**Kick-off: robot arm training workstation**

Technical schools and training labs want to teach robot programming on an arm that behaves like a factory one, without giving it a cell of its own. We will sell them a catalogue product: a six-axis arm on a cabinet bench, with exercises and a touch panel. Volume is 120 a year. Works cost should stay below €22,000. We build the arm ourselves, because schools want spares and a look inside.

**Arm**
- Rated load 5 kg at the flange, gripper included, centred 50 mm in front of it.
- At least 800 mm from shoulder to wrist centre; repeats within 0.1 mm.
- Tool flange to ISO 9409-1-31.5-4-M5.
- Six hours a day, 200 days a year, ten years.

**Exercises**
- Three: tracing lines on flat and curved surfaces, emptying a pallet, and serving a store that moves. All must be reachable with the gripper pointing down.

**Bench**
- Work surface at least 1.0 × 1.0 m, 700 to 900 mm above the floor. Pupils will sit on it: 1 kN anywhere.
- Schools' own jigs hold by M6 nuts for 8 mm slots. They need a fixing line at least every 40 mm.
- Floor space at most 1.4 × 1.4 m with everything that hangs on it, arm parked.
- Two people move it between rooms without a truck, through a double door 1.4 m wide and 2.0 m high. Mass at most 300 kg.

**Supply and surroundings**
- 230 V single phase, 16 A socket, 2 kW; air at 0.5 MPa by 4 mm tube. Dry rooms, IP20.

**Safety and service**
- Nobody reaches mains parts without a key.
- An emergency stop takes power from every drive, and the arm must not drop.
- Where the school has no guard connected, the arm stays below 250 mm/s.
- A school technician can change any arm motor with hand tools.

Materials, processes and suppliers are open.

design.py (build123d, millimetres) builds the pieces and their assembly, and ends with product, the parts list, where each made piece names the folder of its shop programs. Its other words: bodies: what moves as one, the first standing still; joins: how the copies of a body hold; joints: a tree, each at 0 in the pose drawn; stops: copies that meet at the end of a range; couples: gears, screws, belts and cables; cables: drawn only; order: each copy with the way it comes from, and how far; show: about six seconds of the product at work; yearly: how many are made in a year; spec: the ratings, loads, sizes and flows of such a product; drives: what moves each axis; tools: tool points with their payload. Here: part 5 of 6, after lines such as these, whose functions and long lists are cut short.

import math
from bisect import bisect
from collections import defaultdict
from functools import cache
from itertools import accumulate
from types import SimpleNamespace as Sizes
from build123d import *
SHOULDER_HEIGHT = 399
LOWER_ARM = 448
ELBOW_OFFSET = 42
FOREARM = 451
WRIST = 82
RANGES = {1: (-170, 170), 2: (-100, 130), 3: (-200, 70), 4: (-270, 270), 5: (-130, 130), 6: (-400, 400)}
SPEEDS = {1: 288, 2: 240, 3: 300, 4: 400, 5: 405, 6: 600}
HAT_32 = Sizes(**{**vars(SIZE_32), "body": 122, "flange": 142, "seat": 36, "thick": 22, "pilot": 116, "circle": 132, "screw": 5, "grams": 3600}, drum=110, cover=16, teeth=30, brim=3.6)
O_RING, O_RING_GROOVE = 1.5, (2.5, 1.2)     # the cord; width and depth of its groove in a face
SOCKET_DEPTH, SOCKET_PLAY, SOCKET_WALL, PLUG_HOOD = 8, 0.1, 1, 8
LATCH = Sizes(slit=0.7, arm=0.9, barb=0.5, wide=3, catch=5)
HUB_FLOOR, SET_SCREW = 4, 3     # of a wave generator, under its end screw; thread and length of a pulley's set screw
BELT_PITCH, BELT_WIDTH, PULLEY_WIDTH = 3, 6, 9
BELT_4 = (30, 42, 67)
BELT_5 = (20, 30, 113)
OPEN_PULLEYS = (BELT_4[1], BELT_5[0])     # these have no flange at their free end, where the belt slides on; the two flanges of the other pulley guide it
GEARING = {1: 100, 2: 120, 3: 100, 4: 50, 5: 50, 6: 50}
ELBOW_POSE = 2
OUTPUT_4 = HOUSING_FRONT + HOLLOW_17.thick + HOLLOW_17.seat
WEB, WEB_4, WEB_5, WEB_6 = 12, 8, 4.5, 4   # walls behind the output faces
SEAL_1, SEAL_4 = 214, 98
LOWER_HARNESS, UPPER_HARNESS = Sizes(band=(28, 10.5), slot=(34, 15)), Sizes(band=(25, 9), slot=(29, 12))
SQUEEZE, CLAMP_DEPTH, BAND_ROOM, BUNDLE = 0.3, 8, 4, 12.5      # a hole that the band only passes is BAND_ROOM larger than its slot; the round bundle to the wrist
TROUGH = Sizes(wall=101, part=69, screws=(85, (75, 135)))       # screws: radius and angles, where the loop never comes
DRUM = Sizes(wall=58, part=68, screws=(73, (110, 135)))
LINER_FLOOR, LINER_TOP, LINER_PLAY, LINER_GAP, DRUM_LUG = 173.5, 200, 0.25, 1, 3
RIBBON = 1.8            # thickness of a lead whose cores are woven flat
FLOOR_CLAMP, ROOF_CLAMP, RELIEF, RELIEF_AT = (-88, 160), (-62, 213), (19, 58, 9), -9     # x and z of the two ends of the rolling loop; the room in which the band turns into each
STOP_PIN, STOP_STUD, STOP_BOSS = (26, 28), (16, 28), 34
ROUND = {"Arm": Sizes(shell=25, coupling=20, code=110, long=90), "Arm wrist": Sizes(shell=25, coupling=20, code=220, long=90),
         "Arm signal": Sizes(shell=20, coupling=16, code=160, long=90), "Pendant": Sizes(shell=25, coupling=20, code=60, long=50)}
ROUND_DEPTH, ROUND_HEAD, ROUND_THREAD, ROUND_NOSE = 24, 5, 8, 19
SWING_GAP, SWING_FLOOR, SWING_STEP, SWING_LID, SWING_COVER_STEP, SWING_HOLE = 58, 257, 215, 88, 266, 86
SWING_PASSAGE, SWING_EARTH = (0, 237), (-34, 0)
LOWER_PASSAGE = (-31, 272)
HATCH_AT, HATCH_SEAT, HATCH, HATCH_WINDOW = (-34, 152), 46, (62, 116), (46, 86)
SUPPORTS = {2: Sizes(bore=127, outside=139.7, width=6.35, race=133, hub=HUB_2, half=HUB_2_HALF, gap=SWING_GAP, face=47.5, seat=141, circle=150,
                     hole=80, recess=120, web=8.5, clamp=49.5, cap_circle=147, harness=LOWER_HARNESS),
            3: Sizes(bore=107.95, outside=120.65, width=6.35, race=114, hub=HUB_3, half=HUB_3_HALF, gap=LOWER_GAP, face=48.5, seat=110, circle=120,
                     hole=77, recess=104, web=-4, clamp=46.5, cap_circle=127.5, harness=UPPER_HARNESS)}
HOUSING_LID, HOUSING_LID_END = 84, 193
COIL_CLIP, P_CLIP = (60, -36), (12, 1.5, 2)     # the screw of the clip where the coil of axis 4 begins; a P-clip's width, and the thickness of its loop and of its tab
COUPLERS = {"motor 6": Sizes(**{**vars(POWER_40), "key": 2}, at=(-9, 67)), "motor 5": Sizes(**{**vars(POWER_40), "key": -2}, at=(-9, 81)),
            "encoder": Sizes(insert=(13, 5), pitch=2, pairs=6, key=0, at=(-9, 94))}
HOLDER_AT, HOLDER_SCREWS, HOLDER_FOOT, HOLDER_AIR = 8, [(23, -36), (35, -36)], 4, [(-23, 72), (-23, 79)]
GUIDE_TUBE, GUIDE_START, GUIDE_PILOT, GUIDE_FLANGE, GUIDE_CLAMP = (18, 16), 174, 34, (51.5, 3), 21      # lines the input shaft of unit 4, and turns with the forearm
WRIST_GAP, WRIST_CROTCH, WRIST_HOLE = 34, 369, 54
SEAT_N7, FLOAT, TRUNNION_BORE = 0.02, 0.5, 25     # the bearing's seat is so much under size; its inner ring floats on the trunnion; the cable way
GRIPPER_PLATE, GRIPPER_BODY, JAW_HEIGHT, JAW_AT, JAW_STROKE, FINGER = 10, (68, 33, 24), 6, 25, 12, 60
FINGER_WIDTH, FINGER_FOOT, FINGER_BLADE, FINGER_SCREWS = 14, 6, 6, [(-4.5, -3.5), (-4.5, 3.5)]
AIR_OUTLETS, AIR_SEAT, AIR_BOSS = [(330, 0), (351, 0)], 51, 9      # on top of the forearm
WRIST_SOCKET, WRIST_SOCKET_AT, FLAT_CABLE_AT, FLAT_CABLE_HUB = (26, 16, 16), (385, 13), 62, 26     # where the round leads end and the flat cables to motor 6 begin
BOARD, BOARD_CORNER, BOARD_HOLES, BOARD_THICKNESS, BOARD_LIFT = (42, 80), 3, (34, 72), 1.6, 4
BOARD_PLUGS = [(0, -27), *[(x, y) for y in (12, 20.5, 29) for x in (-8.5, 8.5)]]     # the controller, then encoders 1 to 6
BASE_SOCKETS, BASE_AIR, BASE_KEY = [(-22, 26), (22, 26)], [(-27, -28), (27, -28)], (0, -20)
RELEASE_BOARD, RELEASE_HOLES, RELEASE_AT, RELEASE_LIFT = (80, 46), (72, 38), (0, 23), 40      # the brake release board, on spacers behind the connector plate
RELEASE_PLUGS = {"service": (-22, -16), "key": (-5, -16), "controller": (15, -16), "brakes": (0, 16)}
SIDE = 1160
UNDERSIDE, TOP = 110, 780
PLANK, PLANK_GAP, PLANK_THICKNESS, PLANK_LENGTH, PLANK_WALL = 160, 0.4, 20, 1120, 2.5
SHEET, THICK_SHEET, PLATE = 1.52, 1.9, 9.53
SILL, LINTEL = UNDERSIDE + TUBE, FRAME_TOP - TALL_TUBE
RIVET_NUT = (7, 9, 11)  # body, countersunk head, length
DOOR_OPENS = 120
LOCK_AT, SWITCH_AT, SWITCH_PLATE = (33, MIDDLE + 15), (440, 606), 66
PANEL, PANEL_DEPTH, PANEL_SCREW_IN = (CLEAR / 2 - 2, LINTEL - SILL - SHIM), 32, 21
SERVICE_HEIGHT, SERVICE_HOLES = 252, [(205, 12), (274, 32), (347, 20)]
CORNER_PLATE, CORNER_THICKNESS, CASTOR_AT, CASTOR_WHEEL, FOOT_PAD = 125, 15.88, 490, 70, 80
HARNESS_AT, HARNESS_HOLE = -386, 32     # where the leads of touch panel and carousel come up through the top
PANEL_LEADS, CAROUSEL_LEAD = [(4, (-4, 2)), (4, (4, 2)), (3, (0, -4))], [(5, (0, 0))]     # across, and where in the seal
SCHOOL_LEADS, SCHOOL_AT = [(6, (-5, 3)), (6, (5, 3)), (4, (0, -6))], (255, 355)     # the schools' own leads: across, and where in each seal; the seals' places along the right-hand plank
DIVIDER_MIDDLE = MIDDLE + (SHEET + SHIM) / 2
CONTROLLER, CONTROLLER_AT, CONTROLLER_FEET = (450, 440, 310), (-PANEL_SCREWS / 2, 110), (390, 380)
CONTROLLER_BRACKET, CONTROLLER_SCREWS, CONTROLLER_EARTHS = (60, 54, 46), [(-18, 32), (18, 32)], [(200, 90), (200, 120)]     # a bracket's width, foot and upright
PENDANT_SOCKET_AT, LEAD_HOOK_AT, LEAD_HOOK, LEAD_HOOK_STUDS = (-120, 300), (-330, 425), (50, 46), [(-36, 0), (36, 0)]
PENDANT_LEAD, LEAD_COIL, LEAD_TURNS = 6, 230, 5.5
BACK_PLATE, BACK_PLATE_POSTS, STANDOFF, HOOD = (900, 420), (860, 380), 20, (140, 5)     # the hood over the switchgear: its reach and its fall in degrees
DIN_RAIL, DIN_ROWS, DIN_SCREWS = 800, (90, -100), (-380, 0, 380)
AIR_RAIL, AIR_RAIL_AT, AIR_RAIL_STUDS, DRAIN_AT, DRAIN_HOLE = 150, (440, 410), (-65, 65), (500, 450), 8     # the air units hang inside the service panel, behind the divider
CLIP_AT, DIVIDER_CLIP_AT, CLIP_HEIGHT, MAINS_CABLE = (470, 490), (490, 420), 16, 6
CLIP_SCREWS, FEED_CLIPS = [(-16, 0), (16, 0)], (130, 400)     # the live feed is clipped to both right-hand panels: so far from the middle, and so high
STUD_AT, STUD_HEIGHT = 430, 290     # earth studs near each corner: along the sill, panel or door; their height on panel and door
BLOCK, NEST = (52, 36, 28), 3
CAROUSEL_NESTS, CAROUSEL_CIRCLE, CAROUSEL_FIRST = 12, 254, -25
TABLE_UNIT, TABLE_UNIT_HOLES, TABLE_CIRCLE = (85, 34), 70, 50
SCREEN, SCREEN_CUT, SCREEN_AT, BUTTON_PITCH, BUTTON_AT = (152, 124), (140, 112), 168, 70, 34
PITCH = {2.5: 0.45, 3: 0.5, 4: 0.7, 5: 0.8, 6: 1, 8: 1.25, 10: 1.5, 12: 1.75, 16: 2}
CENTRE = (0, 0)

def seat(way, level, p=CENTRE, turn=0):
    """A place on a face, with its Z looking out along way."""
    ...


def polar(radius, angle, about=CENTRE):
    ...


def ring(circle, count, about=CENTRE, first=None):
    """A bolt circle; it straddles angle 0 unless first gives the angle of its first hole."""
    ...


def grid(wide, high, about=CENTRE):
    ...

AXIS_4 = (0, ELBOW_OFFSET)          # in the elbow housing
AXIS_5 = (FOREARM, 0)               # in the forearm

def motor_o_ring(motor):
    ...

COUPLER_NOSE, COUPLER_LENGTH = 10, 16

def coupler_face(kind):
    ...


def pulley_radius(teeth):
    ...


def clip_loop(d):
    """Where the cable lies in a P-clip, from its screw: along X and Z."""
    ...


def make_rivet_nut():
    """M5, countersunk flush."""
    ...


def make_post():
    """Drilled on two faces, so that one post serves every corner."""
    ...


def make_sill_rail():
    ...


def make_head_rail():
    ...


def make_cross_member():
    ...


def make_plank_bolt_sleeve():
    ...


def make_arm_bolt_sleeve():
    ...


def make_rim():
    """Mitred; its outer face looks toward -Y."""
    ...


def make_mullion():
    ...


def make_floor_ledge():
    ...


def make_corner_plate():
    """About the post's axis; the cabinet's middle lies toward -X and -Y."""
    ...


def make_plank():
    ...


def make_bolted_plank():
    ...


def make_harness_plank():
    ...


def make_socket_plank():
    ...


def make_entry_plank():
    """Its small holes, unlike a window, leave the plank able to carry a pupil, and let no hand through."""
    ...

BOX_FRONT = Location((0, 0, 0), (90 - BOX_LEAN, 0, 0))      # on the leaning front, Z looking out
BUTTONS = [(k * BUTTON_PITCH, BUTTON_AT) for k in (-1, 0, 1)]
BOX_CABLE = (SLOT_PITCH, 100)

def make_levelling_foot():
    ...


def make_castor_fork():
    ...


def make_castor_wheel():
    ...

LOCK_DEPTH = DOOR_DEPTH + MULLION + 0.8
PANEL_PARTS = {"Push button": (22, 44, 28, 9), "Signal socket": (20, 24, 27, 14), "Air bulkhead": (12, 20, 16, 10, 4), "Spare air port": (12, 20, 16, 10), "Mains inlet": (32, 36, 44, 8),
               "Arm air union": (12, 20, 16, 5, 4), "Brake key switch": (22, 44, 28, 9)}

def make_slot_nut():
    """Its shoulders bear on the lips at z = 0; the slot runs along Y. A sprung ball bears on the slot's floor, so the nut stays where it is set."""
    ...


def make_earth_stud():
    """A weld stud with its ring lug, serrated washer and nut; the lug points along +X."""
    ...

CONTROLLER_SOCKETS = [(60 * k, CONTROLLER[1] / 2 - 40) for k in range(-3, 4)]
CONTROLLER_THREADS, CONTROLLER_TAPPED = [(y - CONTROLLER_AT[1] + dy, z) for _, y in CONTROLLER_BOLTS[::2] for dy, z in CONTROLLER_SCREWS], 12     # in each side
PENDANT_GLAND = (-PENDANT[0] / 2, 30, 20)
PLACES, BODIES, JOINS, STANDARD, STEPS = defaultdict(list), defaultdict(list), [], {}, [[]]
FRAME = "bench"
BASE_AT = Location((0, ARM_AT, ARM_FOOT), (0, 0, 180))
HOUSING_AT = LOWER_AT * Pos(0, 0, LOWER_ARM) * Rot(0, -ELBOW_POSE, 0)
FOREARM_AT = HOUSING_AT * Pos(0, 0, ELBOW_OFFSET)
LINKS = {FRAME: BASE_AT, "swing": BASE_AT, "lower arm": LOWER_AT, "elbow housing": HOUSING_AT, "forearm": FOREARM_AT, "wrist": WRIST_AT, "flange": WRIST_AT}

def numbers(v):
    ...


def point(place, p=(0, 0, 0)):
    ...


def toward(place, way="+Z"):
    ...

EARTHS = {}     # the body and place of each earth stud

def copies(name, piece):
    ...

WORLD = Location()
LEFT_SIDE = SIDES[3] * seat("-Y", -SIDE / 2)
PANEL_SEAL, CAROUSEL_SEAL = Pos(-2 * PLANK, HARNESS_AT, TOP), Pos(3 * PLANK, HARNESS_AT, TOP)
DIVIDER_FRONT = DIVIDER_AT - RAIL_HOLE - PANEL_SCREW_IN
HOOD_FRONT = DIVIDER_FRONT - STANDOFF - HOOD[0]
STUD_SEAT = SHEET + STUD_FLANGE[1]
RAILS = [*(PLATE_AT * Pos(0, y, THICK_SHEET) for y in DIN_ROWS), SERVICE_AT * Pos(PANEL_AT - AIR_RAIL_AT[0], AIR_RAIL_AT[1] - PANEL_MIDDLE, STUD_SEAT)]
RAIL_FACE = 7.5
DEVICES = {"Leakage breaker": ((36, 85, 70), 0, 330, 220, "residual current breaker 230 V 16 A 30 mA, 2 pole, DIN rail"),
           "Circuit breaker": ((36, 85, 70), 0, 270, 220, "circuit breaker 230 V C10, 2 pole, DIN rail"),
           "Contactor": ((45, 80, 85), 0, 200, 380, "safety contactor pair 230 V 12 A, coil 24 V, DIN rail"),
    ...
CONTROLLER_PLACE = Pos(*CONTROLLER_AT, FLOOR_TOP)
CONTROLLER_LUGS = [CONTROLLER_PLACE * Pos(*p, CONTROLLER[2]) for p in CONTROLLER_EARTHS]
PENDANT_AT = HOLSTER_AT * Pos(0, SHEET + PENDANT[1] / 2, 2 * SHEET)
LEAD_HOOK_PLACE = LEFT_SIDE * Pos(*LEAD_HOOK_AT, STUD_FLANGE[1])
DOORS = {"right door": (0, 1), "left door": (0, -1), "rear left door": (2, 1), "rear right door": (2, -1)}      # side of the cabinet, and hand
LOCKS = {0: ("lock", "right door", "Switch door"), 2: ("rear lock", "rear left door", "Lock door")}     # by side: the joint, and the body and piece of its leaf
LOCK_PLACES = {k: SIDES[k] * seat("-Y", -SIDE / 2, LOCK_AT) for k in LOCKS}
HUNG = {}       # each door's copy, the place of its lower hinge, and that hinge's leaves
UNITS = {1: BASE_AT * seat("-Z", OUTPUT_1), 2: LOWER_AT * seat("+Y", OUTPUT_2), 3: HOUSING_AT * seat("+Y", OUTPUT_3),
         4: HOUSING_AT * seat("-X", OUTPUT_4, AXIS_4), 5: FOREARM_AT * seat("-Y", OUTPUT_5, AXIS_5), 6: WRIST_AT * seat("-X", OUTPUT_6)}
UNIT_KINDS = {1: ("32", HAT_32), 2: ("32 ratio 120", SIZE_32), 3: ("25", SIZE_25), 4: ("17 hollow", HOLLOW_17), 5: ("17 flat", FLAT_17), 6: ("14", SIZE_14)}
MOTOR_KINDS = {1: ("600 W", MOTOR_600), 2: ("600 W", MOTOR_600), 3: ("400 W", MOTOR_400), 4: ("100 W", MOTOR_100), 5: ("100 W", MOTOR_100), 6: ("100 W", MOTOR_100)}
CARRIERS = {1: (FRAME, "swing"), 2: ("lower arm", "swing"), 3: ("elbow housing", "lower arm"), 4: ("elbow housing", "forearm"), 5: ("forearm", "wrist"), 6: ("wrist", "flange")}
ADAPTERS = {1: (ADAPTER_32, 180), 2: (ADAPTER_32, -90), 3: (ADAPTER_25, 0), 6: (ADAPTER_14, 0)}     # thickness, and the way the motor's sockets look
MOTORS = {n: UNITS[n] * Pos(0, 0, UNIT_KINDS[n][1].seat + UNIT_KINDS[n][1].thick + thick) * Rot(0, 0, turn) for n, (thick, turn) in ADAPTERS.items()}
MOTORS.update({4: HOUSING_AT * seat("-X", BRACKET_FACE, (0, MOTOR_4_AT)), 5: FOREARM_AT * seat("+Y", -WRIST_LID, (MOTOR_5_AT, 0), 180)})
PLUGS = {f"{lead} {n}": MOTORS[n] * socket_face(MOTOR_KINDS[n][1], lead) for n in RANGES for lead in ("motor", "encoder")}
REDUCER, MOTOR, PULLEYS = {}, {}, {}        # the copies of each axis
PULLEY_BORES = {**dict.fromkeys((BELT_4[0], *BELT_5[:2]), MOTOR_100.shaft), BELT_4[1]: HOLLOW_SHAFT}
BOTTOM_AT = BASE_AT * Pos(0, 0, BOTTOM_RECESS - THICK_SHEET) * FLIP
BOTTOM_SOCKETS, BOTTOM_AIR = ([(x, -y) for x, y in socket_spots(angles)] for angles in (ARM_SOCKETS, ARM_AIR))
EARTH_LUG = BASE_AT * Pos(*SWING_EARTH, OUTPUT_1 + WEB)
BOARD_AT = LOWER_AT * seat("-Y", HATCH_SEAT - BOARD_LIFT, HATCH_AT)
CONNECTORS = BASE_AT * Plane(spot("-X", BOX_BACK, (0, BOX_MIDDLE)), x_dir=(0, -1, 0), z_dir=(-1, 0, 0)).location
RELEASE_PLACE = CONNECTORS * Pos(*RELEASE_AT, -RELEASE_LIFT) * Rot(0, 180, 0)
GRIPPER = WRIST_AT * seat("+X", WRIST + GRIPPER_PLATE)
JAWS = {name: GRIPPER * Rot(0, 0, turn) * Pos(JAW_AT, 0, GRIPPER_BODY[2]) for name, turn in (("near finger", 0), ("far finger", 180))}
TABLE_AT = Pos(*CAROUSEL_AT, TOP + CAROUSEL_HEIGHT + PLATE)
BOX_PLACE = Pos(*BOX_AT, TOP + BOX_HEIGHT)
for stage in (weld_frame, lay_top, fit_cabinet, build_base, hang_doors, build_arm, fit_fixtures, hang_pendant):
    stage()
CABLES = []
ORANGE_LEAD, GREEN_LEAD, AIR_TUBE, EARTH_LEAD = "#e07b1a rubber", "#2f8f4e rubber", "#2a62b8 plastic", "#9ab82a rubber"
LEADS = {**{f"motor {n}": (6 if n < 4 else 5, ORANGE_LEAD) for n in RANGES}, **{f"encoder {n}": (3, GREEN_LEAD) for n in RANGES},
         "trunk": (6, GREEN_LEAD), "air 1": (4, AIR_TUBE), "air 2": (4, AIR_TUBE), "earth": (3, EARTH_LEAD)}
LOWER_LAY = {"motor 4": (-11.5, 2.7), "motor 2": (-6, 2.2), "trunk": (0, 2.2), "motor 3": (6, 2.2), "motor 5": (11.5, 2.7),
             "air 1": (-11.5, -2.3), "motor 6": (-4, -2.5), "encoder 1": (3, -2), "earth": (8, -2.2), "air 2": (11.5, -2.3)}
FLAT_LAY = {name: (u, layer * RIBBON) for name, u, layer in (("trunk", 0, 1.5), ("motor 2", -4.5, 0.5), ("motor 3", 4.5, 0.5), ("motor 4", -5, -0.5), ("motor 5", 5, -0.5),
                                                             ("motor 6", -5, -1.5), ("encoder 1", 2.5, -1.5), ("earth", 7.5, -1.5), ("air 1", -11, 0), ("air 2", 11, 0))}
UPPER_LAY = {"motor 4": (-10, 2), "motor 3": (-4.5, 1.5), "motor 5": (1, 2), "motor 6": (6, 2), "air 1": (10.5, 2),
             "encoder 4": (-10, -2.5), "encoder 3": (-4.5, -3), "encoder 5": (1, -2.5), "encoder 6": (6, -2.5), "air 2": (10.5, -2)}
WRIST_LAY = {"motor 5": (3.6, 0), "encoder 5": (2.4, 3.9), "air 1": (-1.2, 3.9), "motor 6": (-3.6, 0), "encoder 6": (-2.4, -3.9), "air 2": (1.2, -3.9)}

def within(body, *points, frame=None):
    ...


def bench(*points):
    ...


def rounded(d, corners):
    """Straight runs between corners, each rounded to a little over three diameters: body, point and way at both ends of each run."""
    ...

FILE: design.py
def lay(d, finish, through):
    kept = through[:1]
    for spot_on in through[1:]:
        if (spot_on[1] - kept[-1][1]).dot(kept[-1][2] + spot_on[2]) > 2:
            kept.append(spot_on)
    kept[-1] = through[-1]
    CABLES.append({"d": d, "finish": finish, "through": [[body, [round(c, 2) for c in p], numbers(way)] for body, p, way in kept]})


def cable(d, corners, finish="black rubber"):
    lay(d, finish, rounded(d, corners))


def bends(body, *rows):
    """The corners of a band. A row is a point, the radius of the bend there and, if the band twists on its way there, the way its width then lies."""
    return [(body, point(LINKS[body], row[:3]), row[3] if row[3:] else 0, toward(LINKS[body], row[4]) if row[4:] else None) for row in rows]


def loom(layout, corners):
    """The leads of a band side by side, by name; they take each bend about one centre."""
    ways = [(b[1] - a[1]).normalized() for a, b in zip(corners, corners[1:])]
    cuts, across = [], None
    for (body, p, radius, lies), a, b in zip(corners, ways[:1] + ways, ways + ways[-1:]):
        across = (lies - a * lies.dot(a)).normalized() if lies else across
        lead = radius * math.tan(math.radians(a.get_angle(b)) / 2)
        cuts.append((body, p - a * lead, across, a))
        if radius:
            across = across.rotate(Axis((0, 0, 0), a.cross(b)), a.get_angle(b))
            cuts.append((body, p + b * lead, across, b))
    return {name: [(body, p + x * u + way.cross(x) * v, way) for body, p, x, way in cuts] for name, (u, v) in layout.items()}


def spiral(body, frame, radii, length, start, turns):
    """A coil or a flat spiral about the frame's Z."""
    at = lambda t: point(frame, (*polar(radii[0] + t * (radii[1] - radii[0]), start + 360 * turns * t), t * length))
    count = round(4 * abs(turns))
    return [(body, at(k / count), (at((k + 0.01) / count) - at((k - 0.01) / count)).normalized()) for k in range(count + 1)]


def back(through):
    return [(body, p, -way) for body, p, way in through[::-1]]


def ogee(start, end):
    """Two equal arcs between two places where a lead runs the same way."""
    chord = (end[1] - start[1]).normalized()
    return [start, (start[0], (start[1] + end[1]) / 2, chord * 2 * chord.dot(start[2]) - start[2]), end]


def branch(d, through, straight, corners):
    """A lead that leaves a band: it runs straight on for a little, then by its own corners."""
    body, p, way = through[-1]
    return through + rounded(d, [(body, p), (body, p + way * straight), *corners])[1:]


def motor_plug(name, off=22):
    """The last two corners of a lead to a motor's plug."""
    lead, n = name.split()
    long = getattr(MOTOR_KINDS[int(n)][1].sockets, lead)[0].insert[0]
    return within(CARRIERS[int(n)][0], *[(long / 2 + by, 0, PLUG_HOOD / 2) for by in (off, 0)], frame=PLUGS[name])


def coupler_end(name, level):
    """Where a lead of the wrist enters the back of its socket, or leaves its plug."""
    face = HOUSING_AT * coupler_face(COUPLERS.get(name, COUPLERS["encoder"]))
    return "elbow housing", point(face, ({"encoder 5": -3, "encoder 6": 3}.get(name, 0), 0, level)), toward(face)


def base_socket(at, deep=ROUND_DEPTH, off=11, by=CENTRE):
    """The last two corners of a lead to a socket or union in the bottom cover, inside the base."""
    return within(FRAME, *[(at[0] + by[0], at[1] + by[1], -deep - up) for up in (off, 0)], frame=BOTTOM_AT)


def socket(k):
    return within(FRAME, *[(*CONTROLLER_SOCKETS[k], CONTROLLER[2] + up) for up in (24, 80)], frame=CONTROLLER_PLACE)


def terminal(name, end, along=0, out=40):
    """A terminal on the upper (1) or lower (-1) shoulder of a device on the rail, and a point off it."""
    (_, high, deep), row, x, *_ = DEVICES[name]
    return within(FRAME, *[(x + along, end * (high / 2 + by), RAIL_FACE + 0.35 * deep) for by in (0, out)], frame=RAILS[row])


def grommet(x, z, by=(0, 0)):
    """Through the divider, from the front bay to the rear one."""
    return bench(*[(x + by[0], DIVIDER_FRONT + y, DIVIDER_MIDDLE + z + by[1]) for y in (-70, 70)])


def board_plug(k, off=30):
    return within("lower arm", (*BOARD_PLUGS[k], off), (*BOARD_PLUGS[k], BOARD_THICKNESS + 6), frame=BOARD_AT)

def gallery_loop(layout):
    """Axis 1: out along the trough's wall and back round the drum, so neither run slides. The bend between them rolls 66 degrees either way, at over 8 times a ribbon's thickness."""
    z, outer, inner, turn = (LINER_FLOOR + LINER_TOP) / 2, TROUGH.wall - 4, DRUM.wall + 4, 325
    arc = lambda radius, start, end: (*polar(radius / math.cos(math.radians(end - start) / 2), (start + end) / 2), z, radius)
    rolling = lambda radius: (*polar((outer - inner) / 2, turn + 90, polar(radius, turn)), z, (outer - inner) / 2)
    return loom(layout, [*bends(FRAME, (FLOOR_CLAMP[0], 0, 126, 0, "+Y"), (FLOOR_CLAMP[0], 0, z, 26), (FLOOR_CLAMP[0], math.sqrt(2) * -outer - FLOOR_CLAMP[0], z, 55),
                                arc(outer, 225, 275), arc(outer, 275, turn), rolling(outer)),
                         *bends("swing", rolling(inner), arc(inner, turn, 270), (-inner, -inner, z, 36), (-inner, 0, z, 26), (-inner, 0, 218))])


def shoulder_loop():
    """Axis 2: an S that straightens as the shield's clamp turns away. The shortest lead, on the band's inner edge, is 278 long between the clamps; 260 would reach."""
    x, z = -SUPPORTS[2].clamp, SWING_PASSAGE[1]
    return loom(LOWER_LAY, [*bends("swing", (ROOF_CLAMP[0], 0, 218, 0, "-Y"), (ROOF_CLAMP[0], 0, 241, 20.5), (0, 0, z, 26.5), (0, 94, z, 24.5, "+X"), (88, 84, 370, 22, "-Y"), (x, 89, 312, 21, "-Y")),
                            *bends("lower arm", (x, 89, 0, 26.5, "-Y"), (x, 20, 0, 26.5), (x, 20, 27))])


def elbow_loop():
    """Axis 3: the shortest lead is 252 long between the clamps, where 232 would reach; then over motor 3."""
    (x, z), clamp = LOWER_PASSAGE, -SUPPORTS[3].clamp
    return loom(UPPER_LAY, [*bends("lower arm", (x, -12, 215, 0, "+X"), (x, -12, z, 20), (x, 90, z, 22), (52, 83, 387, 22, "-Y"), (clamp, 83, 398, 20, "-Y")),
                            *bends("elbow housing", (clamp, 83, 0, 24, "-Y"), (clamp - 0.5, 12, 0, 26), (clamp - 0.5, 3, 74, 21), (-25, 3, 74))])


def wrist_coil():
    """Axis 4: a coil of three and a half turns, which winds and unwinds by three quarters of one, then the guide tube; 740 between the clip and the clamp."""
    y, z = COIL_CLIP[1] + clip_loop(BUNDLE)[0], HOUSING_LID + P_CLIP[2] - clip_loop(BUNDLE)[1]
    square = [(-17, 3), (31, 3), (31, 51), (-17, 51)]
    coil = [(91.5 + 3.5 * k, *square[k % 4], 23.5) for k in range(14)]
    return loom(WRIST_LAY, [*bends("elbow housing", (COIL_CLIP[0] - 8, y, z, 0, "+Z"), (88, y, z, 20), *coil, (140, 31, 48, 20), (156, *AXIS_4, 20)),
                            *bends("forearm", (OUTPUT_4, 0, 0, 0, "+Z"), (OUTPUT_4 + WEB_4 + 5, 0, 0))])


def lay_harness():
    """Each lead runs from a socket in the bottom cover or a plug of the board to its motor's plug."""
    gallery, ribbons, shoulder, elbow, coil = gallery_loop(LOWER_LAY), gallery_loop(FLAT_LAY), shoulder_loop(), elbow_loop(), wrist_coil()
    x = -SUPPORTS[2].clamp
    climb = loom(LOWER_LAY, bends("lower arm", (x, 20, 27, 0, "-Y"), (x, 20, 42, 30), (x - 3, -6, 95, 30), (x - 3, -6, 105)))
    forearm = lambda *points: within("forearm", *points)
    first, second, signals = BOTTOM_SOCKETS
    sources = {**{f"motor {n}": base_socket(first if n < 4 else second, by=polar(5, 120 * n - 120)) for n in RANGES},
               "trunk": base_socket(signals), "earth": base_socket(second, by=polar(7, 180)), "encoder 1": motor_plug("encoder 1", 16)}
    for k, at in enumerate(BOTTOM_AIR):
        sources[f"air {k + 1}"] = [*within(FRAME, (-56, 48 * (2 * k - 1), 62)), *base_socket(at, PANEL_PARTS["Arm air union"][1])]
    ends = {"motor 2": (19, motor_plug("motor 2")[1:]), "trunk": (25, [*within("lower arm", (HATCH_AT[0], 12, 95)), *board_plug(0)]),
            "encoder 1": (25, [*within("lower arm", (-60, 16, 110)), *board_plug(1, 26)]), "earth": (10, within("swing", (0, -20, 18), (44, -20, 8), (44, 0, 2), (14, 0, 2), frame=EARTH_LUG))}
    for kind, side in (("motor", -1), ("encoder", 1)):
        ends[f"{kind} 3"] = 12, motor_plug(f"{kind} 3", 60)
        ends[f"{kind} 4"] = 36, motor_plug(f"{kind} 4", 62)
        ends[f"{kind} 5"] = 4, motor_plug(f"{kind} 5", 25)
        ends[f"{kind} 6"] = 9, forearm((288, 30, 3 * side), (288, 60, 3 * side), (WRIST_SOCKET_AT[0] - WRIST_SOCKET[0] / 2, 60, 3 * side))
    for k, (x, y) in enumerate(AIR_OUTLETS):
        ends[f"air {k + 1}"] = 7, forearm((292, 14 * k - 7, 26), (x, y, 26), (x, y, AIR_SEAT - AIR_BOSS - 3))
        elbow[f"air {k + 1}"].append((*within("elbow housing", (HOLDER_AT + LATCH.catch / 2, *HOLDER_AIR[k]))[0], toward(HOUSING_AT, "+X")))
    cable(LEADS["motor 1"][0], [*sources["motor 1"][::-1], *within(FRAME, (-46, -29, 68)), *motor_plug("motor 1", 20)], ORANGE_LEAD)
    cable(LEADS["encoder 2"][0], [*board_plug(2, 22)[::-1], *motor_plug("encoder 2", 18)], GREEN_LEAD)
    for name in {**LOWER_LAY, **UPPER_LAY}:
        d, finish = LEADS[name]
        if name in gallery:
            run = back(branch(d, back(gallery[name][:2]), 10, sources[name]))
            if finish == AIR_TUBE:
                run += ribbons[name][2:-2] + gallery[name][-2:]
            else:
                lay(d, finish, run)
                lay(RIBBON, finish, [run[-1], *ribbons[name][2:-2], gallery[name][-2]])
                run = gallery[name][-2:]
            run += [] if name == "earth" else shoulder[name] + (climb[name] + elbow[name] if name in elbow else [])
        else:
            run = back(branch(d, back(elbow[name]), 10, board_plug(int(name[-1]), 48 + 4 * (int(name[-1]) > 4))))
        if name in coil and finish != AIR_TUBE:
            lay(d, finish, run[:-2] + ogee(run[-2], coupler_end(name, -COUPLER_LENGTH)))
            run = ogee(coupler_end(name, PLUG_HOOD), coil[name][0])
        lay(d, finish, branch(d, run + coil.get(name, []), *ends[name]))

    # Axis 5: two flat cables, 8 wide, wind round the wrist plug's head. They could take three times the joint's range.
    for k, finish in enumerate((ORANGE_LEAD, GREEN_LEAD)):
        wound = spiral("forearm", FOREARM_AT * seat("+Y", FLAT_CABLE_AT, AXIS_5), (27 + 1.5 * k, FLAT_CABLE_HUB / 2 + 0.5), 0, 90, -2.25 - 0.25 * k)
        start = forearm((WRIST_SOCKET_AT[0] + WRIST_SOCKET[0] / 2, FLAT_CABLE_AT, -2 * k))[0]
        lay(1, finish, [(*start, toward(FOREARM_AT, "+X")), *wound[:-1], ("wrist", *wound[-1][1:])])
    # Axes 5 and 6: the gripper's twin tube is a recoil spiral, 1080 long in its turns; the two axes together draw out 500.
    for k, (x, y) in enumerate(AIR_OUTLETS):
        wound = spiral("forearm", FOREARM_AT * seat("+X", 365 + 4.3 * k, (-98, -10)), (15, 15), 100, 0, -11.5)
        to_outlet = branch(4, back(wound), 25, forearm((x, -78, AIR_SEAT + 10), (x, y - 14, AIR_SEAT + 10)))
        lay(4, AIR_TUBE, branch(4, back(to_outlet), 14, within("flange", (-100, 12 * k - 6, 9), (-GRIPPER_BODY[0] / 2 - 8, 12 * k - 6, 9), frame=GRIPPER)))


def wire_connector_plate():
    """It is for service: a socket for a spare battery, one for 24 V on other contacts, the key that lifts the brakes, and a test point on each air line."""
    behind = lambda at, name, off=11: within(FRAME, *[(*at, THICK_SHEET - PANEL_PARTS[name][1] - by) for by in (0, off)], frame=CONNECTORS)
    on_board = lambda name, off, along=0: within(FRAME, *[(RELEASE_PLUGS[name][0] + along, RELEASE_PLUGS[name][1], BOARD_THICKNESS + 6 + by) for by in (off, 0)], frame=RELEASE_PLACE)
    (spare, supply), (first, second, signals) = BASE_SOCKETS, BOTTOM_SOCKETS
    cable(3, [*behind(spare, "Signal socket"), *within(FRAME, (-142, 34, 72), (-90, 38, 52)), *base_socket(signals, off=14, by=polar(6, 150))])
    cable(3, [*behind(supply, "Signal socket"), *within(FRAME, (-142, -supply[0], 71), (-114, -supply[0], 71)), *on_board("service", 13)])
    cable(3, [*behind(BASE_KEY, "Brake key switch", 19), *on_board("key", 13)])
    cable(3, [*on_board("controller", 13)[::-1], *within(FRAME, (-90, 44, 60)), *base_socket(signals, off=18, by=polar(6, 210))])
    for at, along in ((first, 4), (second, -4)):  # three brake cores and their return, on the brakes' contacts of each motor socket
        cable(4, [*on_board("brakes", 22, along)[::-1], *within(FRAME, (-104, 2 * along, 50)), *base_socket(at, off=14, by=polar(8.5, 180 + 30 * (along < 0)))])
    for at, union in zip(BASE_AIR[::-1], BOTTOM_AIR):
        side = math.copysign(1, -at[0])
        cable(4, [*behind(at, "Spare air port"), *within(FRAME, (-62, 56 * side, 52)), *base_socket(union, PANEL_PARTS["Arm air union"][1], 20, (0, -4 * side))], AIR_TUBE)


def wire_arm():
    """From the controller and the valve to the arm's plugs, under the top."""
    below = lambda at, *downs: within(FRAME, *[(*at, down) for down in downs], frame=BOTTOM_AT)
    tail = ROUND_HEAD + ROUND["Arm"].long
    for at, (d, finish), k, aside_by in zip(BOTTOM_SOCKETS, ((12, ORANGE_LEAD), (10, ORANGE_LEAD), (9, GREEN_LEAD)), (2, 2, 3), (-6, 6, 0)):
        cable(d, [*[(body, p + Vector(0, aside_by, 0)) for body, p in socket(k)], *below(at, tail + 45, tail)], finish)
    for k, at in enumerate(BOTTOM_AIR):
        cable(4, [*terminal("Solenoid valve", 1, 10 * k - 10, 60), *bench((300, 400 + 10 * k, 620)), *below(at, 165, PANEL_PARTS["Arm air union"][3])], AIR_TUBE)


def to_panel_box(k, height):
    """From the rails, round the hood's front edge, through the seal in the top and up into the panel box."""
    dx, dy = PANEL_LEADS[k][1]
    x = PANEL_SEAL.position.X + dx
    return [*bench((x, HOOD_FRONT - 10, 600), (x, HOOD_FRONT - 10, 665), *[(x, HARNESS_AT + dy, z) for z in (LINTEL + 10, TOP + 40)]),
            *within(FRAME, *[(BOX_CABLE[0] + 0.75 * dx, BOX_CABLE[1] + dy, z) for z in (-40, height)], frame=BOX_PLACE)]


def wire_cabinet():
    def jumper(d, a, b):
        cable(d, [*a, *b[::-1]])

    inlet = lambda k, deep: bench(*[(SIDE / 2 - x, SERVICE_HOLES[k][0], SERVICE_HEIGHT) for x in (deep, 84)])
    switch = lambda dx: within("right door", *[(SWITCH_AT[0] + dx, y - SIDE / 2, SWITCH_AT[1]) for y in (62, 125)], frame=WORLD)

    def over_hinge(side):
        """From the clip on the divider, in a hanging loop, to the clip on the door."""
        dx, fixed, moving = side * MAINS_CABLE / 2, DIVIDER_FRONT - CLIP_HEIGHT, STUD_SEAT + CLIP_HEIGHT - SIDE / 2
        return [*bench(*[(DIVIDER_CLIP_AT[0] + dx, fixed, DIVIDER_CLIP_AT[1] + z) for z in (45, -70)], (CLIP_AT[0] + dx, (fixed + moving) / 2, 230)),
                *within("right door", *[(CLIP_AT[0] + dx, moving, CLIP_AT[1] + z) for z in (-140, 35)], frame=WORLD)]

    def along_panels():
        x, z = SIDE / 2 - STUD_SEAT - clip_loop(MAINS_CABLE)[1], FEED_CLIPS[1] - clip_loop(MAINS_CABLE)[0]
        one = [(x, FEED_CLIPS[0] + 50, z), (x, FEED_CLIPS[0] - 25, z), (SIDE / 2 - PANEL_DEPTH - 10, 35, z)]
        return bench(*one, *[(u, -v, w) for u, v, w in one[::-1]])

    cable(MAINS_CABLE, [*inlet(1, 36), *along_panels(), *grommet(490, 150, (5, -5))[::-1], *over_hinge(1), *switch(7)[::-1]])
    cable(MAINS_CABLE, [*switch(-7), *over_hinge(-1)[::-1], *bench((470, -400, 480), (380, -400, 420)), *terminal("Leakage breaker", -1, 0, 60)[::-1]])
    jumper(5, terminal("Leakage breaker", 1), terminal("Circuit breaker", 1))
    jumper(5, terminal("Circuit breaker", -1, 8), terminal("Contactor", -1, 10))
    jumper(4, terminal("Circuit breaker", -1, -8, 65), terminal("Power supply", -1, 14))
    cable(MAINS_CABLE, [*terminal("Contactor", 1, 10, 55), *grommet(490, 150, (6, 4)), *bench((260, 200, 600)), *socket(5)[::-1]])
    cable(5, [*terminal("Circuit breaker", -1, 0, 60), *bench((330, -440, 400), (497, -440, 277)), *grommet(490, -150, (7, 4))[1:], *bench((330, 250, 560)), *socket(6)[::-1]])
    for pole, finish in ((-1, "black rubber"), (1, "#b3261e rubber")):
        cable(2, [*terminal("Encoder battery", -1, 8 * pole, 50), *grommet(490, -150, (8 + 1.5 * pole, -4)), *bench((320 + 2 * pole, 180, 580)), *socket(3)[::-1]], finish)
    jumper(3, terminal("Contactor", 1, -10, 50), terminal("Safety relay", 1, 5))
    jumper(4, terminal("Power supply", -1, -14), terminal("Terminal strip", 1, 120))
    for name, along in (("Safety relay", 90), ("PLC", 10)):
        jumper(4, terminal(name, -1, 0, 30), terminal("Terminal strip", 1, along, 30))
    jumper(4, terminal("Safety relay", -1, -7, 55), terminal("Stepper driver", -1, 0, 45))
    jumper(3, terminal("PLC", 1, -50), terminal("Stepper driver", 1, 8))
    cable(3, [*terminal("Terminal strip", -1, 125, 35), *bench((400, -400, 262)), *grommet(490, -150, (-6, 5)), *bench((490, 440, 280)), *terminal("Solenoid valve", -1, 0, 40)[::-1]])
    cable(6, [*terminal("Terminal strip", -1, -110), *grommet(-490, -150), *bench((-400, 250, 560)), *socket(0)[::-1]], "#8a8d90 rubber")
    cable(PENDANT_LEAD, [*within(FRAME, *[(*PENDANT_SOCKET_AT, -ROUND_DEPTH - by) for by in (0, 130)], frame=LEFT_SIDE), *bench((-400, 160, 560)), *socket(1)[::-1]])
    cable(5, [*inlet(2, 24), *bench((300, 360, 560)), *socket(4)[::-1]], "#8a8d90 rubber")
    front = BOX_PLACE * BOX_FRONT
    for k, (source, ends) in enumerate(((terminal("PLC", 1, 30, 25), (0, SCREEN_AT, -36)), (terminal("Safety relay", 1, -5, 20), (*BUTTONS[2], -44)))):
        cable(4, [*source, *to_panel_box(k, ends[1]), *within(FRAME, ends, frame=front)])
    for a, b in zip(BUTTONS, BUTTONS[1:]):
        cable(3, within(FRAME, *[(x, y + 6, z) for (x, y), z in (((a[0] + 4, a[1]), -44), ((a[0] + 4, a[1]), -62), ((b[0] - 4, b[1]), -62), ((b[0] - 4, b[1]), -44))], frame=front))
    cable(5, [*terminal("Stepper driver", 1, -8, 25), *bench((-250, -430, 605), (3 * PLANK, -430, 605), (3 * PLANK, HARNESS_AT, 660), (3 * PLANK, HARNESS_AT, TOP + 150)), *within(FRAME, (0, 0, -120), (0, 0, -76), frame=TABLE_AT)])
    for k, fan in enumerate(PLACES["Fan"]):
        cable(3, [*terminal("Terminal strip", -1, 100 + 15 * k, 50 + 8 * k), *bench((420, -420 - 6 * k, 230)), *grommet(490, 150, (-6, 6 * k - 5)), *within(FRAME, (0, 0, 55), (0, 0, 25), frame=fan)])
    cable(4, [*inlet(0, 20), *bench((480, 380, 320)), *terminal("Filter regulator", -1, 12, 25)[::-1]], AIR_TUBE)
    cable(4, [*terminal("Filter regulator", 1, 0, 25), *terminal("Solenoid valve", 1, 10, 35)[::-1]], AIR_TUBE)
    cable(4, [*terminal("Filter regulator", -1, -8, 30), *bench((*DRAIN_AT, 250), (*DRAIN_AT, UNDERSIDE))], AIR_TUBE)  # the bowl's drain


def wire_pendant():
    """4.6 m of lead reach every side of the station; what is not in use hangs on the hook."""
    d, r = PENDANT_LEAD, LEAD_COIL / 2
    wound = spiral(FRAME, LEAD_HOOK_PLACE * Pos(0, (LEAD_HOOK[0] + d) / 2 - r, d + 1), (r, r), LEAD_TURNS * (d + 0.3), 90, LEAD_TURNS)
    (x, y, z), (along, height), tail = PENDANT_GLAND, PENDANT_SOCKET_AT, ROUND_HEAD + ROUND["Pendant"].long
    to_pendant = [*within(FRAME, (x - 55, LEAD_HOOK_AT[1] + 30, 12), frame=LEFT_SIDE), *within(FRAME, (x - 55, y, z), (x + 10, y, z), frame=PENDANT_AT)]
    to_plug = within(FRAME, (along, height - 70, tail + 25), (along, height, tail + 25), (along, height, tail), frame=LEFT_SIDE)
    lay(d, "black rubber", branch(d, back(branch(d, back(wound), 40, to_pendant)), 80, to_plug))


def bond():
    """Earth, 2.5 mm2: from the inlet to the frame, and from the frame to every door and panel and the terminal strip; from that to panel box, power supply and controller.
    A second lead joins the controller, and so the earth cores of the arm's motors, straight to the inlet's stud."""
    def lug(key):
        body, stud = EARTHS[key]
        return within(body, (45, 0, 14), (14, 0, 6), frame=stud)

    def lead(*corners):
        cable(3, corners, EARTH_LEAD)

    lead(*bench(*[(SIDE / 2 - x, SERVICE_HOLES[1][0], SERVICE_HEIGHT - 9) for x in (36, 75)], (STUD_AT, 420, 200)), *lug(("frame", 1, 1)))
    for x, y in grid(2, 2):
        lead(*lug(("frame", x, y))[::-1], *bench((x * 490, y * 450, 190)), *lug(("panel", x, y)))
        lead(*lug(("frame", x, y))[::-1], *bench((x * 400, y * 450, 185), (x * 400, y * 460, 250)), *lug(("door", x, y)))
    lead(*lug(("frame", -1, -1))[::-1], *terminal("Terminal strip", -1, -80, 60)[::-1])
    lead(*terminal("Terminal strip", 1, -110, 30), *bench((-2 * PLANK, HOOD_FRONT - 10, 420)), *to_panel_box(2, 25), *lug("box"))
    lead(*terminal("Terminal strip", 1, 105, 55), *terminal("Power supply", -1, 0, 28)[::-1])
    from_strip, from_inlet = (within(FRAME, (50, 0, 6), (14, 0, 2), frame=place) for place in CONTROLLER_LUGS)
    lead(*terminal("Terminal strip", -1, 80, 70), *bench((400, -410, 215)), *grommet(490, -150, (-5, -5)), *from_strip)
    lead(*lug(("frame", 1, 1))[::-1], *bench((380, 440, 200)), *from_inlet)


lay_harness()
wire_connector_plate()
wire_arm()
wire_cabinet()
wire_pendant()
bond()


# ================================================================ what each piece is
GREY, ORANGE, BLACK = "#c9cacc paint", "#ff9a00 paint", "#1c1c1e paint"
MADE = {
    ("aluminium A356", GREY): ["Base", "Swing", "Swing cable housing", "Lower arm", "Lower arm cable housing", "Elbow housing", "Forearm"],
    ("PA12", GREY): ["Swing drive cover", "Swing cable cover", "Elbow drive cover", "Elbow cable cover", "Housing top cover", "Wrist belt cover", "Wrist cable cover", "Board hatch"],
    ("PA12", "white plastic"): ["Harness trough", "Harness drum", "Plug holder"],
    ("aluminium 6061-T6", GREY): ["Wrist housing"],
    ("aluminium 6061-T6", "aluminium"): ["Base motor adapter", "Motor adapter 32", "Motor adapter 25", "Motor adapter 14", "Motor bracket", "Mounting plate", "Paper clamp", "Guide tube"],
    ("aluminium 6061-T6", "black anodised"): ["Gripper adapter", "Finger", "Pallet plate", "Carousel base", "Carousel disc"],
    ("aluminium 6061-T6", "white paint"): ["Tracing plate", "Rear plate"],
    ("aluminium 6063-T6", "aluminium"): ["Plank", "Bolted plank", "Harness plank", "Socket plank", "Entry plank", "Panel post"],
    ("aluminium 6063-T6", "black anodised"): ["Tracing leg", "Pallet leg", "Carousel leg"],
    ("steel C45", "zinc steel"): ["Wrist trunnion", "Tool flange", "Shoulder shield", "Elbow shield"],
    ("mild steel S235", ORANGE): ["Post", "Sill rail", "Head rail", "Cross member", "Rim", "Mullion", "Floor ledge", "Corner plate", "Plank bolt sleeve", "Arm bolt sleeve", "Door hook"],
    ("mild steel S235", "zinc steel"): ["Motor plate", "Arm bolt spacer"],
    ("steel DC01", ORANGE): ["Plain door", "Switch door", "Lock door", "Vent panel", "Service panel", "Pendant panel", "Pendant holster"],
    ("steel DC01", GREY): ["Bottom cover", "Connector plate", "Panel box", "Panel box side", "Panel box back"],
    ("galvanised steel DX51D", "zinc steel"): ["Floor", "Divider", "Electrical plate", "Controller bracket", "Shoulder bearing cap", "Elbow bearing cap"],
    ("acetal (POM)", "#e8e2d2 plastic"): ["Block", "Curved block"],
    ("acetal (POM)", "black plastic"): ["Pen holder"],
    ("FR4", "green"): ["Encoder board", "Brake release board"],
}
PIECES = {name: {"folder": name.lower().replace(" ", "_"), "material": material, "finish": finish} for (material, finish), names in MADE.items() for name in names}
PIECES["Green block"] = {**PIECES["Block"], "finish": "#5fae4a plastic"}
PIECES.update(STANDARD)


def bought(names, sold_as, material, finish=None, grams=None, threads=None):
    for name in [names] if isinstance(names, str) else names:
        PIECES[name] = {"bought": sold_as, "material": material, "finish": finish or material, **({"grams": grams} if grams else {}), **({"threads": threads} if threads else {})}


def thread(d, start, end, points=(CENTRE,), male=False, pitch=None):
    return [{"male": male, "d": d, "pitch": pitch or PITCH[d], "from": [*numbers(p), start], "to": [*numbers(p), end]} for p in points]


for axis, (kind, size) in UNIT_KINDS.items():
    sold_as = f"strain wave reducer size {kind.split(' ratio')[0]}, {GEARING[axis]}:1, with sealed crossed roller bearing" + ", hat type, for 580 N m of tilt" * (size is HAT_32)
    shares = (0.56, 0.22, 0.08, 0.14) if size is HAT_32 else (0.46, 0.12, 0.28, 0.14)
    for part, share, finish in zip(("Circular spline", "Roller bearing", "Flexspline", "Wave generator"), shares, ("blackened steel", "steel", "steel", "steel")):
        bought(f"{part} {kind}", sold_as, "alloy steel", finish, round(share * size.grams))
    output, deep = ("Circular spline", size.cover - 1) if size is HAT_32 else ("Flexspline", size.seat / 2 - 1.5)
    PIECES[f"{output} {kind}"]["threads"] = thread(size.out_screw, 0, deep, ring(size.out_circle, size.out_count))
    if axis in ADAPTERS:
        for inside in (size.pilot, motor_o_ring(MOTOR_KINDS[axis][1])):
            bought(f"O-ring {inside}", f"O-ring {inside} x {O_RING} NBR", "rubber NBR", "black rubber")
for kind, motor in dict(MOTOR_KINDS.values()).items():
    sold_as = f"AC servo motor 200 V {kind}, {motor.frame} frame, with shaft seal, 24 V brake, absolute encoder, power socket and encoder socket"
    for part, share, material, finish in (("Stator", 0.55, "steel", BLACK), ("Rotor", 0.18, "steel", "steel"), ("Brake", 0.22, "steel", "zinc steel"), ("Encoder", 0.05, "PBT", "#b3261e plastic")):
        bought(f"{part} {kind}", sold_as, material, finish, round(share * motor.grams))
    PIECES[f"Rotor {kind}"]["threads"] = thread(motor.end_screw, -motor.shaft_length, 2 * motor.end_screw - motor.shaft_length)
for teeth, shaft in PULLEY_BORES.items():
    radial = {**thread(SET_SCREW, 0, 0)[0], "from": numbers((0, pulley_radius(teeth), PULLEY_WIDTH / 2)), "to": [0, shaft / 2, PULLEY_WIDTH / 2]}
    bought(f"Pulley {teeth}T", f"timing pulley HTD 3M, {teeth} teeth, {'one flange' if teeth in OPEN_PULLEYS else 'two flanges'}, keyed bore {shaft} H7", "aluminium", threads=[radial])
for *_, teeth in (BELT_4, BELT_5):
    bought(f"Belt {teeth * BELT_PITCH}", f"timing belt HTD {teeth * BELT_PITCH}-3M-{BELT_WIDTH}", "rubber CR", "black rubber")
for axis, d in ((1, SEAL_1), (4, SEAL_4)):
    bought(f"Lip seal axis {axis}", f"axial lip seal {d}, NBR", "rubber NBR", "black rubber")
bought(["Bearing outer ring", "Bearing inner ring"], "sealed deep groove ball bearing 6806-2RS, 30 x 42 x 7", "bearing steel", "steel", 13)
for joint, size, grams in (("Shoulder", "JA050, 127 x 139.7", 100), ("Elbow", "JA042, 107.95 x 120.65", 86)):
    bought([f"{joint} bearing outer ring", f"{joint} bearing inner ring"], f"sealed thin-section ball bearing {size} x 6.35", "bearing steel", "steel", grams // 2)
bought("Swing stop", "stop pin 16 x 28, M16 grade 10.9, with steel collar and polyurethane sleeve 26, 95 Shore A", "alloy steel", "black rubber", 105, thread(STOP_STUD[0], 0, -STOP_STUD[1], male=True))
bought("Motor plug", "keyed servo motor power plug with latch, 8 ways at 4.2 mm, 600 V 13 A, for phases, earth and brake", "PA6", "black plastic", 6)
bought("Small motor plug", "keyed servo motor power plug with latch, 8 ways at 3 mm, 600 V 5 A, for phases, earth and brake", "PA6", "black plastic", 4)
bought("Encoder plug", "keyed encoder plug with latch, 8 ways at 2 mm, 50 V 2 A", "PA6", "black plastic", 2)
for lead, kind in COUPLERS.items():
    for half in ("plug", "socket"):
        rating = "50 V 2 A" if lead == "encoder" else f"600 V 5 A, coding {'AB'[kind.key > 0]}"
        bought(f"{lead.capitalize()} coupler {half}", f"keyed wire-to-wire {half} with latch, {2 * kind.pairs} ways at {kind.pitch} mm, {rating}", "PA6", "black plastic", 4)
bought("Wrist plug", "servo motor power plug, 600 V 5 A, and encoder plug in one long stem, keyed and latched, each on its own flat cable", "PA6", "black plastic", 20)
bought("Wrist socket", "keyed flat cable to round cable socket with two chambers: 6 poles 600 V 5 A, and 6 poles for the encoder", "PBT", "black plastic", 10)
bought("Ring lug", "ring lug M4 with serrated lock washer", "copper", "tin")
bought("Air outlet", "push-in bulkhead elbow M12 for 4 mm tube", "brass", "black plastic", 14, thread(12, 0, -AIR_BOSS - 3, male=True))
bought("Pen", "spring-loaded ball pen 10 x 106 for plotters", "aluminium", "black anodised", 15)
bought("Rivet nut", "blind rivet nut M5, countersunk, knurled", "steel", "zinc steel", threads=thread(5, -4, -RIVET_NUT[2]))
PIECES["Cable gland"] = {"bought": "GLAND M12"}
for name, d in (("Swing plug", SWING_HOLE), ("Forearm plug", WRIST_HOLE)):
    bought(name, f"blanking plug {d}", "TPE", "#c9cacc plastic")
for name, d in (("Drain grommet", DRAIN_HOLE), ("Divider grommet", HARNESS_HOLE), ("Box grommet", 16)):
    bought(name, f"split grommet {d}", "rubber EPDM", "black rubber")
for name, leads in (("Panel lead seal", PANEL_LEADS), ("Carousel lead seal", CAROUSEL_LEAD), ("School lead seal", SCHOOL_LEADS)):
    bought(name, f"split cable entry seal {HARNESS_HOLE}, IP54, for " + " + ".join(str(d) for d, _ in leads) + " mm", "rubber EPDM", "black rubber")
bought("Gripper body", "parallel gripper with double-acting air cylinder, bore 12, stroke 24", "aluminium", grams=150)
bought("Gripper jaw", "parallel gripper with double-acting air cylinder, bore 12, stroke 24", "stainless steel", grams=20, threads=thread(3, JAW_HEIGHT, 0.5, FINGER_SCREWS))
bought("Rotary table case", "rotary table actuator 85, 18:1, with stepper motor 24 V 3 A and home sensor", "aluminium", BLACK, 1300)
bought("Rotary table output", PIECES["Rotary table case"]["bought"], "steel", grams=400, threads=thread(6, TABLE_UNIT[1], TABLE_UNIT[1] - 7.5, ring(TABLE_CIRCLE, 4)))
bought("Levelling foot", "bolt-down levelling foot M16 x 110, pad 80", "steel", "zinc steel", 420, thread(16, 27, UNDERSIDE + 25, male=True))
bought("Castor fork", "swivel castor 70 with M12 stem, 120 kg", "steel", "zinc steel", 330, thread(12, UNDERSIDE - CORNER_THICKNESS, UNDERSIDE - CORNER_THICKNESS + 14, male=True))
bought("Castor wheel", PIECES["Castor fork"]["bought"], "PA6", "#3a3a3c plastic", 110)
bought(["Hinge post leaf", "Hinge door leaf"], "cabinet hinge 66 with 120 degree stop", "zinc", "chrome")
bought("Flush pull", "snap-in flush pull 58 x 118", "ABS", "#c4c4c4 plastic")
bought("Lock body", "quarter-turn cabinet lock with key", "zinc", "chrome", threads=thread(22, 0, 4 - LOCK_DEPTH, male=True, pitch=1.5))
bought("Lock cam", "quarter-turn cabinet lock with key", "zinc", "chrome", threads=thread(5, -LOCK_DEPTH - 2.8, 8 - LOCK_DEPTH))
bought("Lock tongue", "lock tongue 40, square 8", "steel", "zinc steel")
bought("Door catch", "magnetic door catch 40 N", "ABS", "black plastic", 25)
for name, d, depth, sold_as, material, finish, grams in (
        ("Push button", 22, 44, "push button 22 mm, 24 V", "PA6", "black plastic", 30), ("Stop button", 22, 44, "emergency stop button 22 mm, two break contacts", "PA6", "#7a1410 plastic", 45),
        ("Signal socket", 20, 24, "keyed circular socket M20 with cap", "zinc", "#3a3a3c plastic", 35), ("Air bulkhead", 12, 20, "push-in bulkhead union for 4 mm tube", "brass", "nickel", 15),
        ("Spare air port", 12, 20, "push-in bulkhead union for 4 mm tube, with blanking plug", "brass", "nickel", 16),
        ("Arm air union", 12, 20, "push-in bulkhead Y union for 4 mm tube", "brass", "nickel", 16),
        ("Brake key switch", 22, 44, "key switch 22 mm, two poles, 24 V 3 A, spring return, key free at off", "PA6", "black plastic", 55),
        ("Mains inlet", 32, 36, "locking mains inlet 230 V 16 A, with terminal boot", "PA6", "black plastic", 50),
        ("Main switch", 32, 62, "lockable main switch 230 V 20 A, 2 pole, with terminal cover", "PA6", "black plastic", 150)):
    bought(name, sold_as, material, finish, grams, thread(d, 0, -depth, male=True, pitch=1.5))
    bought(f"Ring nut M{d}", f"lock nut M{d} x 1.5", "brass", "nickel", threads=thread(d, 0, 5, pitch=1.5))
for name, kind in ROUND.items():
    sold_as = f"M{kind.shell}, coded at {kind.code} degrees, " + ("19 poles and earth, 250 V 12 A" if name in ("Arm", "Arm wrist") else "19 poles, 60 V 3 A")
    bought(f"{name} socket", f"keyed circular socket {sold_as}", "zinc", "nickel", 45,
           thread(kind.shell, 0, -ROUND_DEPTH, male=True, pitch=1.5) + thread(kind.coupling, ROUND_HEAD, ROUND_HEAD - ROUND_THREAD - 2, pitch=1))
    bought(f"{name} plug", f"keyed circular plug {sold_as}", "zinc", "nickel", 80, thread(kind.coupling, 0, -ROUND_THREAD, male=True, pitch=1))
    bought(f"Ring nut M{kind.shell}", f"lock nut M{kind.shell} x 1.5", "brass", "nickel", threads=thread(kind.shell, 0, 5, pitch=1.5))
bought("Screen case", "5.7 inch touch panel 24 V 7 W with spring clips", "ABS", "#8d9094 plastic", 480)
bought("Screen glass", PIECES["Screen case"]["bought"], "glass", "#0f8f74 plastic", 60)
bought("Fan", "fan 120 x 25, 24 V 4 W", "PBT", "black plastic", 160)
bought("Slot nut", "T-slot nut M6, slot 8, with sprung ball and earthing teeth", "steel", "zinc steel", threads=thread(6, 1.5, -5.5))
bought("Earth stud", "earth weld stud M5 with ring lug, serrated lock washer and nut", "mild steel S235", "copper")
bought("Weld stud", "weld stud M4 x 8 with wide flange", "mild steel S235", "copper", threads=thread(4, 0, 8, male=True))
bought("Slotted shim", "slotted shim 20 x 30 x 1", "stainless steel")
bought("Cable clip", "screw-down cable clamp for two 6 mm cables", "PA6", "black plastic")
for d in (MAINS_CABLE, int(BUNDLE)):
    bought(f"P-clip {d}", f"rubber-lined P-clip {d}, DIN 3016", "steel", "zinc steel")

for name, harness in (("Harness clamp", LOWER_HARNESS), ("Upper harness clamp", UPPER_HARNESS)):
    bought(name, "split cable clamp sleeve, oval {} x {}".format(*harness.slot), "rubber NBR", "black rubber")
bought("Bundle clamp", f"split cable clamp sleeve {GUIDE_CLAMP}", "rubber NBR", "black rubber")
bought("Cable bush", f"snap-in cable bush {TRUNNION_BORE}", "PA6", "black plastic")
bought("Spacer", "hexagon spacer M5 x 20", "steel", "zinc steel", threads=thread(5, 0, STANDOFF))
bought("Board spacer", f"hexagon spacer M3 x {RELEASE_LIFT}", "steel", "zinc steel", threads=thread(3, 0, RELEASE_LIFT))
bought("Lead hook", "screw-on cable hook {} x {}".format(*LEAD_HOOK), "PA6", "black plastic")
for name, long in (("DIN rail", DIN_RAIL), ("Air rail", AIR_RAIL)):
    bought(name, f"DIN rail 35 x 7.5 x {long}", "steel", "zinc steel")
for name, (*_, grams, sold_as) in DEVICES.items():
    bought(name, sold_as, "PA6", "#d9d9d4 plastic", grams)
bought("Controller", "robot controller 230 V 2 kW with six servo drives, each with its own encoder input, brake relays and safety board, and two earth points", "steel", "#55585c paint", 30000,
       thread(4, CONTROLLER[2], CONTROLLER[2] - CONTROLLER_TAPPED, CONTROLLER_EARTHS)
       + [{**thread(5, 0, 0)[0], "from": numbers((s * CONTROLLER[0] / 2, *p)), "to": numbers((s * (CONTROLLER[0] / 2 - CONTROLLER_TAPPED), *p))} for s in (-1, 1) for p in CONTROLLER_THREADS])
bought("Pendant", "teach pendant 24 V with emergency stop and enabling switch", "ABS", "#3a3a3c plastic", 1000,
       [{"male": False, "d": 12, "pitch": 1.5, "from": list(PENDANT_GLAND), "to": [PENDANT_GLAND[0] + 10, *PENDANT_GLAND[1:]]}])


# ================================================================ how it moves
def hinge(name, on, moves, place, way="+Z", **more):
    return {"name": name, "type": "hinge", "on": on, "moves": moves, "at": numbers(place.position), "axis": numbers(toward(place, way)), **more}


CHAIN = [FRAME, "swing", "lower arm", "elbow housing", "forearm", "wrist", "flange"]
TURNS_ABOUT = {1: "+Z", 2: "+Y", 3: "+Y", 4: "+X", 5: "+Y", 6: "+X"}
# Rated and peak: the lesser of motor x ratio x 0.8 (0.75 with a belt) and the unit's own. The controller keeps the arm off the bench and its fixtures.
# It also ramps axis 2 within 300 N m. With the shear at the shoulder, 245 above the rollers, that tilts the bearing of axis 1 with 415 to 435 N m, and 480 with the arm folded, of the 580 that it may carry all day.
TORQUES = {1: (150, 433), 2: (178, 459), 3: (87, 204), 4: (16, 44), 5: (11, 23), 6: (5.4, 18)}
JOINTS, COUPLES, DRIVES = [], [], []
for n, way in TURNS_ABOUT.items():
    link, case = LINKS[CHAIN[n]], CARRIERS[n][0]
    along = lambda place: Location(place.position, link.orientation)
    JOINTS.append(hinge(f"axis {n}", CHAIN[n - 1], CHAIN[n], along(UNITS[n]), way, range=[limit + ELBOW_POSE * (n == 3) for limit in RANGES[n]]))
    JOINTS.append(hinge(f"input {n}", case, f"input {n}", along(UNITS[n] * Pos(0, 0, UNIT_KINDS[n][1].seat)), way))
    ratio = GEARING[n] + 1 if UNIT_KINDS[n][1] is HAT_32 else GEARING[n] * (1 if case == CHAIN[n] else -1)
    COUPLES.append({"follows": f"input {n}", "drive": f"axis {n}", "ratio": ratio, "between": [REDUCER[n][3], REDUCER[n][2]], "unit": True})
    if n not in ADAPTERS:
        JOINTS.append(hinge(f"motor {n}", case, f"motor {n}", along(MOTORS[n]), way))
        COUPLES.append({"follows": f"motor {n}", "drive": f"input {n}", "between": [PULLEYS[n, f"motor {n}"], PULLEYS[n, f"input {n}"]], "belt": f"Belt {(BELT_4, BELT_5)[n - 4][2] * BELT_PITCH}-1"})
    DRIVES.append({"joint": f"axis {n}", "by": MOTOR[n][:2], "rated": TORQUES[n][0], "peak": TORQUES[n][1], "speed": SPEEDS[n], "brake": True})
for k, (name, jaw) in enumerate(JAWS.items(), 1):
    JOINTS.append({"name": name, "type": "slide", "on": "flange", "moves": name, "at": numbers(jaw.position), "axis": numbers(toward(jaw, "-X")), "range": [0, JAW_STROKE]})
    DRIVES.append({"joint": name, "by": ["Gripper body-1", f"Gripper jaw-{k}"], "rated": 48, "peak": 56, "speed": 100})
JOINTS.append(hinge("carousel", FRAME, "carousel", TABLE_AT * Pos(0, 0, TABLE_UNIT[1] / 2)))
DRIVES.append({"joint": "carousel", "by": ["Rotary table case-1", "Rotary table output-1"], "rated": 4, "peak": 6, "speed": 90})
STOPS = [{"joint": name, "at": at, "between": ["Gripper body-1", f"Gripper jaw-{k}"]} for k, name in enumerate(JAWS, 1) for at in (0, JAW_STROKE)]
for name, (leaf, pin, leaves) in HUNG.items():
    lock, first, _ = LOCKS[DOORS[name][0]]
    JOINTS.append(hinge(name, FRAME, name, pin, range=[0, DOOR_OPENS], after={lock: 90, **({first: DOOR_OPENS} if name != first else {})}))
    STOPS += [{"joint": name, "at": 0, "between": [leaf, f"Mullion-{1 + DOORS[name][0] // 2}"]}, {"joint": name, "at": DOOR_OPENS, "between": leaves[::-1]}]
for n, (k, (lock, first, _)) in enumerate(LOCKS.items(), 1):
    JOINTS.append(hinge(lock, first, f"{lock} cam", LOCK_PLACES[k], range=[0, 90]))
    STOPS += [{"joint": lock, "at": at, "between": [f"Lock body-{n}", f"Lock cam-{n}"]} for at in (0, 90)]


def reach(place, lift=0):
    """The six axes with the fingers pointing down, astride the block that stands at place."""
    tip = point(BASE_AT.inverse() * place, (0, 0, BLOCK[2] / 2 - 4 + lift))
    out = math.hypot(tip.X, tip.Y)
    up = tip.Z + WRIST + GRIPPER_PLATE + GRIPPER_BODY[2] + JAW_HEIGHT + FINGER - SHOULDER_HEIGHT
    span, fore = math.hypot(out, up), math.hypot(FOREARM, ELBOW_OFFSET)
    corner = lambda a, b, c: math.degrees(math.acos((a * a + b * b - c * c) / (2 * a * b)))
    swing = math.degrees(math.atan2(tip.Y, tip.X))
    shoulder = math.degrees(math.atan2(out, up)) - corner(LOWER_ARM, span, fore)
    elbow = 90 - corner(LOWER_ARM, fore, span) + math.degrees(math.atan2(ELBOW_OFFSET, FOREARM))
    roll = (swing - place.orientation.Z + 90) % 180 - 90
    return {f"axis {n}": round(v, 2) for n, v in enumerate((swing, shoulder, elbow + ELBOW_POSE, 0, 90 - shoulder - elbow, roll), 1)}


def grip(closed):
    return {name: (JAW_AT + 8 - FINGER_BLADE - BLOCK[1] / 2 - 0.3) * closed for name in JAWS}


PICK, PLACE = PLACES["Block"][5], PLACES["Block"][11]
SHOW = [{"move": move, "seconds": seconds} for move, seconds in (
    ({**reach(PICK, 110), "carousel": 360 / CAROUSEL_NESTS}, 1.3), (reach(PICK), 0.5), (grip(1), 0.3), (grip(0), 0.2), (reach(PICK, 110), 0.4),
    ({"axis 1": 80, "axis 2": 5, "axis 3": 5, "axis 4": 90, "axis 5": 45, "axis 6": 180}, 0.9), (reach(PLACE, 90), 0.9), (reach(PLACE), 0.5), (grip(1), 0.3), (grip(0), 0.2),
    (reach(PLACE, 90), 0.4), ({**{f"axis {n}": 0 for n in RANGES}, "carousel": 0}, 1.3))]

if __name__ == "__main__":
    assembly = Compound(children=[
        *copies("Post", make_post()),  # Post
        *copies("Sill rail", make_sill_rail()),  # Sill rail
        *copies("Head rail", make_head_rail()),  # Head rail
        *copies("Cross member", make_cross_member()),  # Cross member
        *copies("Floor ledge", make_floor_ledge()),  # Floor ledge
        *copies("Mullion", make_mullion()),  # Mullion
        *copies("Rim", make_rim()),  # Rim
        *copies("Earth stud", make_earth_stud()),  # Earth stud
        *copies("Corner plate", make_corner_plate()),  # Corner plate
        *copies("Rivet nut", make_rivet_nut()),  # Rivet nut
        *copies("Levelling foot", make_levelling_foot()),  # Levelling foot
        *copies("Castor fork", make_castor_fork()),  # Castor fork
        *copies("Castor wheel", make_castor_wheel()),  # Castor wheel
        *copies("Plank", make_plank()),  # Plank
        *copies("Slot nut", make_slot_nut()),  # Slot nut
        *copies("Harness plank", make_harness_plank()),  # Harness plank
        *copies("Socket plank", make_socket_plank()),  # Socket plank
        *copies("Bolted plank", make_bolted_plank()),  # Bolted plank
        *copies("Entry plank", make_entry_plank()),  # Entry plank
        *copies("Plank bolt sleeve", make_plank_bolt_sleeve()),  # Plank bolt sleeve
        *copies("Arm bolt sleeve", make_arm_bolt_sleeve()),  # Arm bolt sleeve
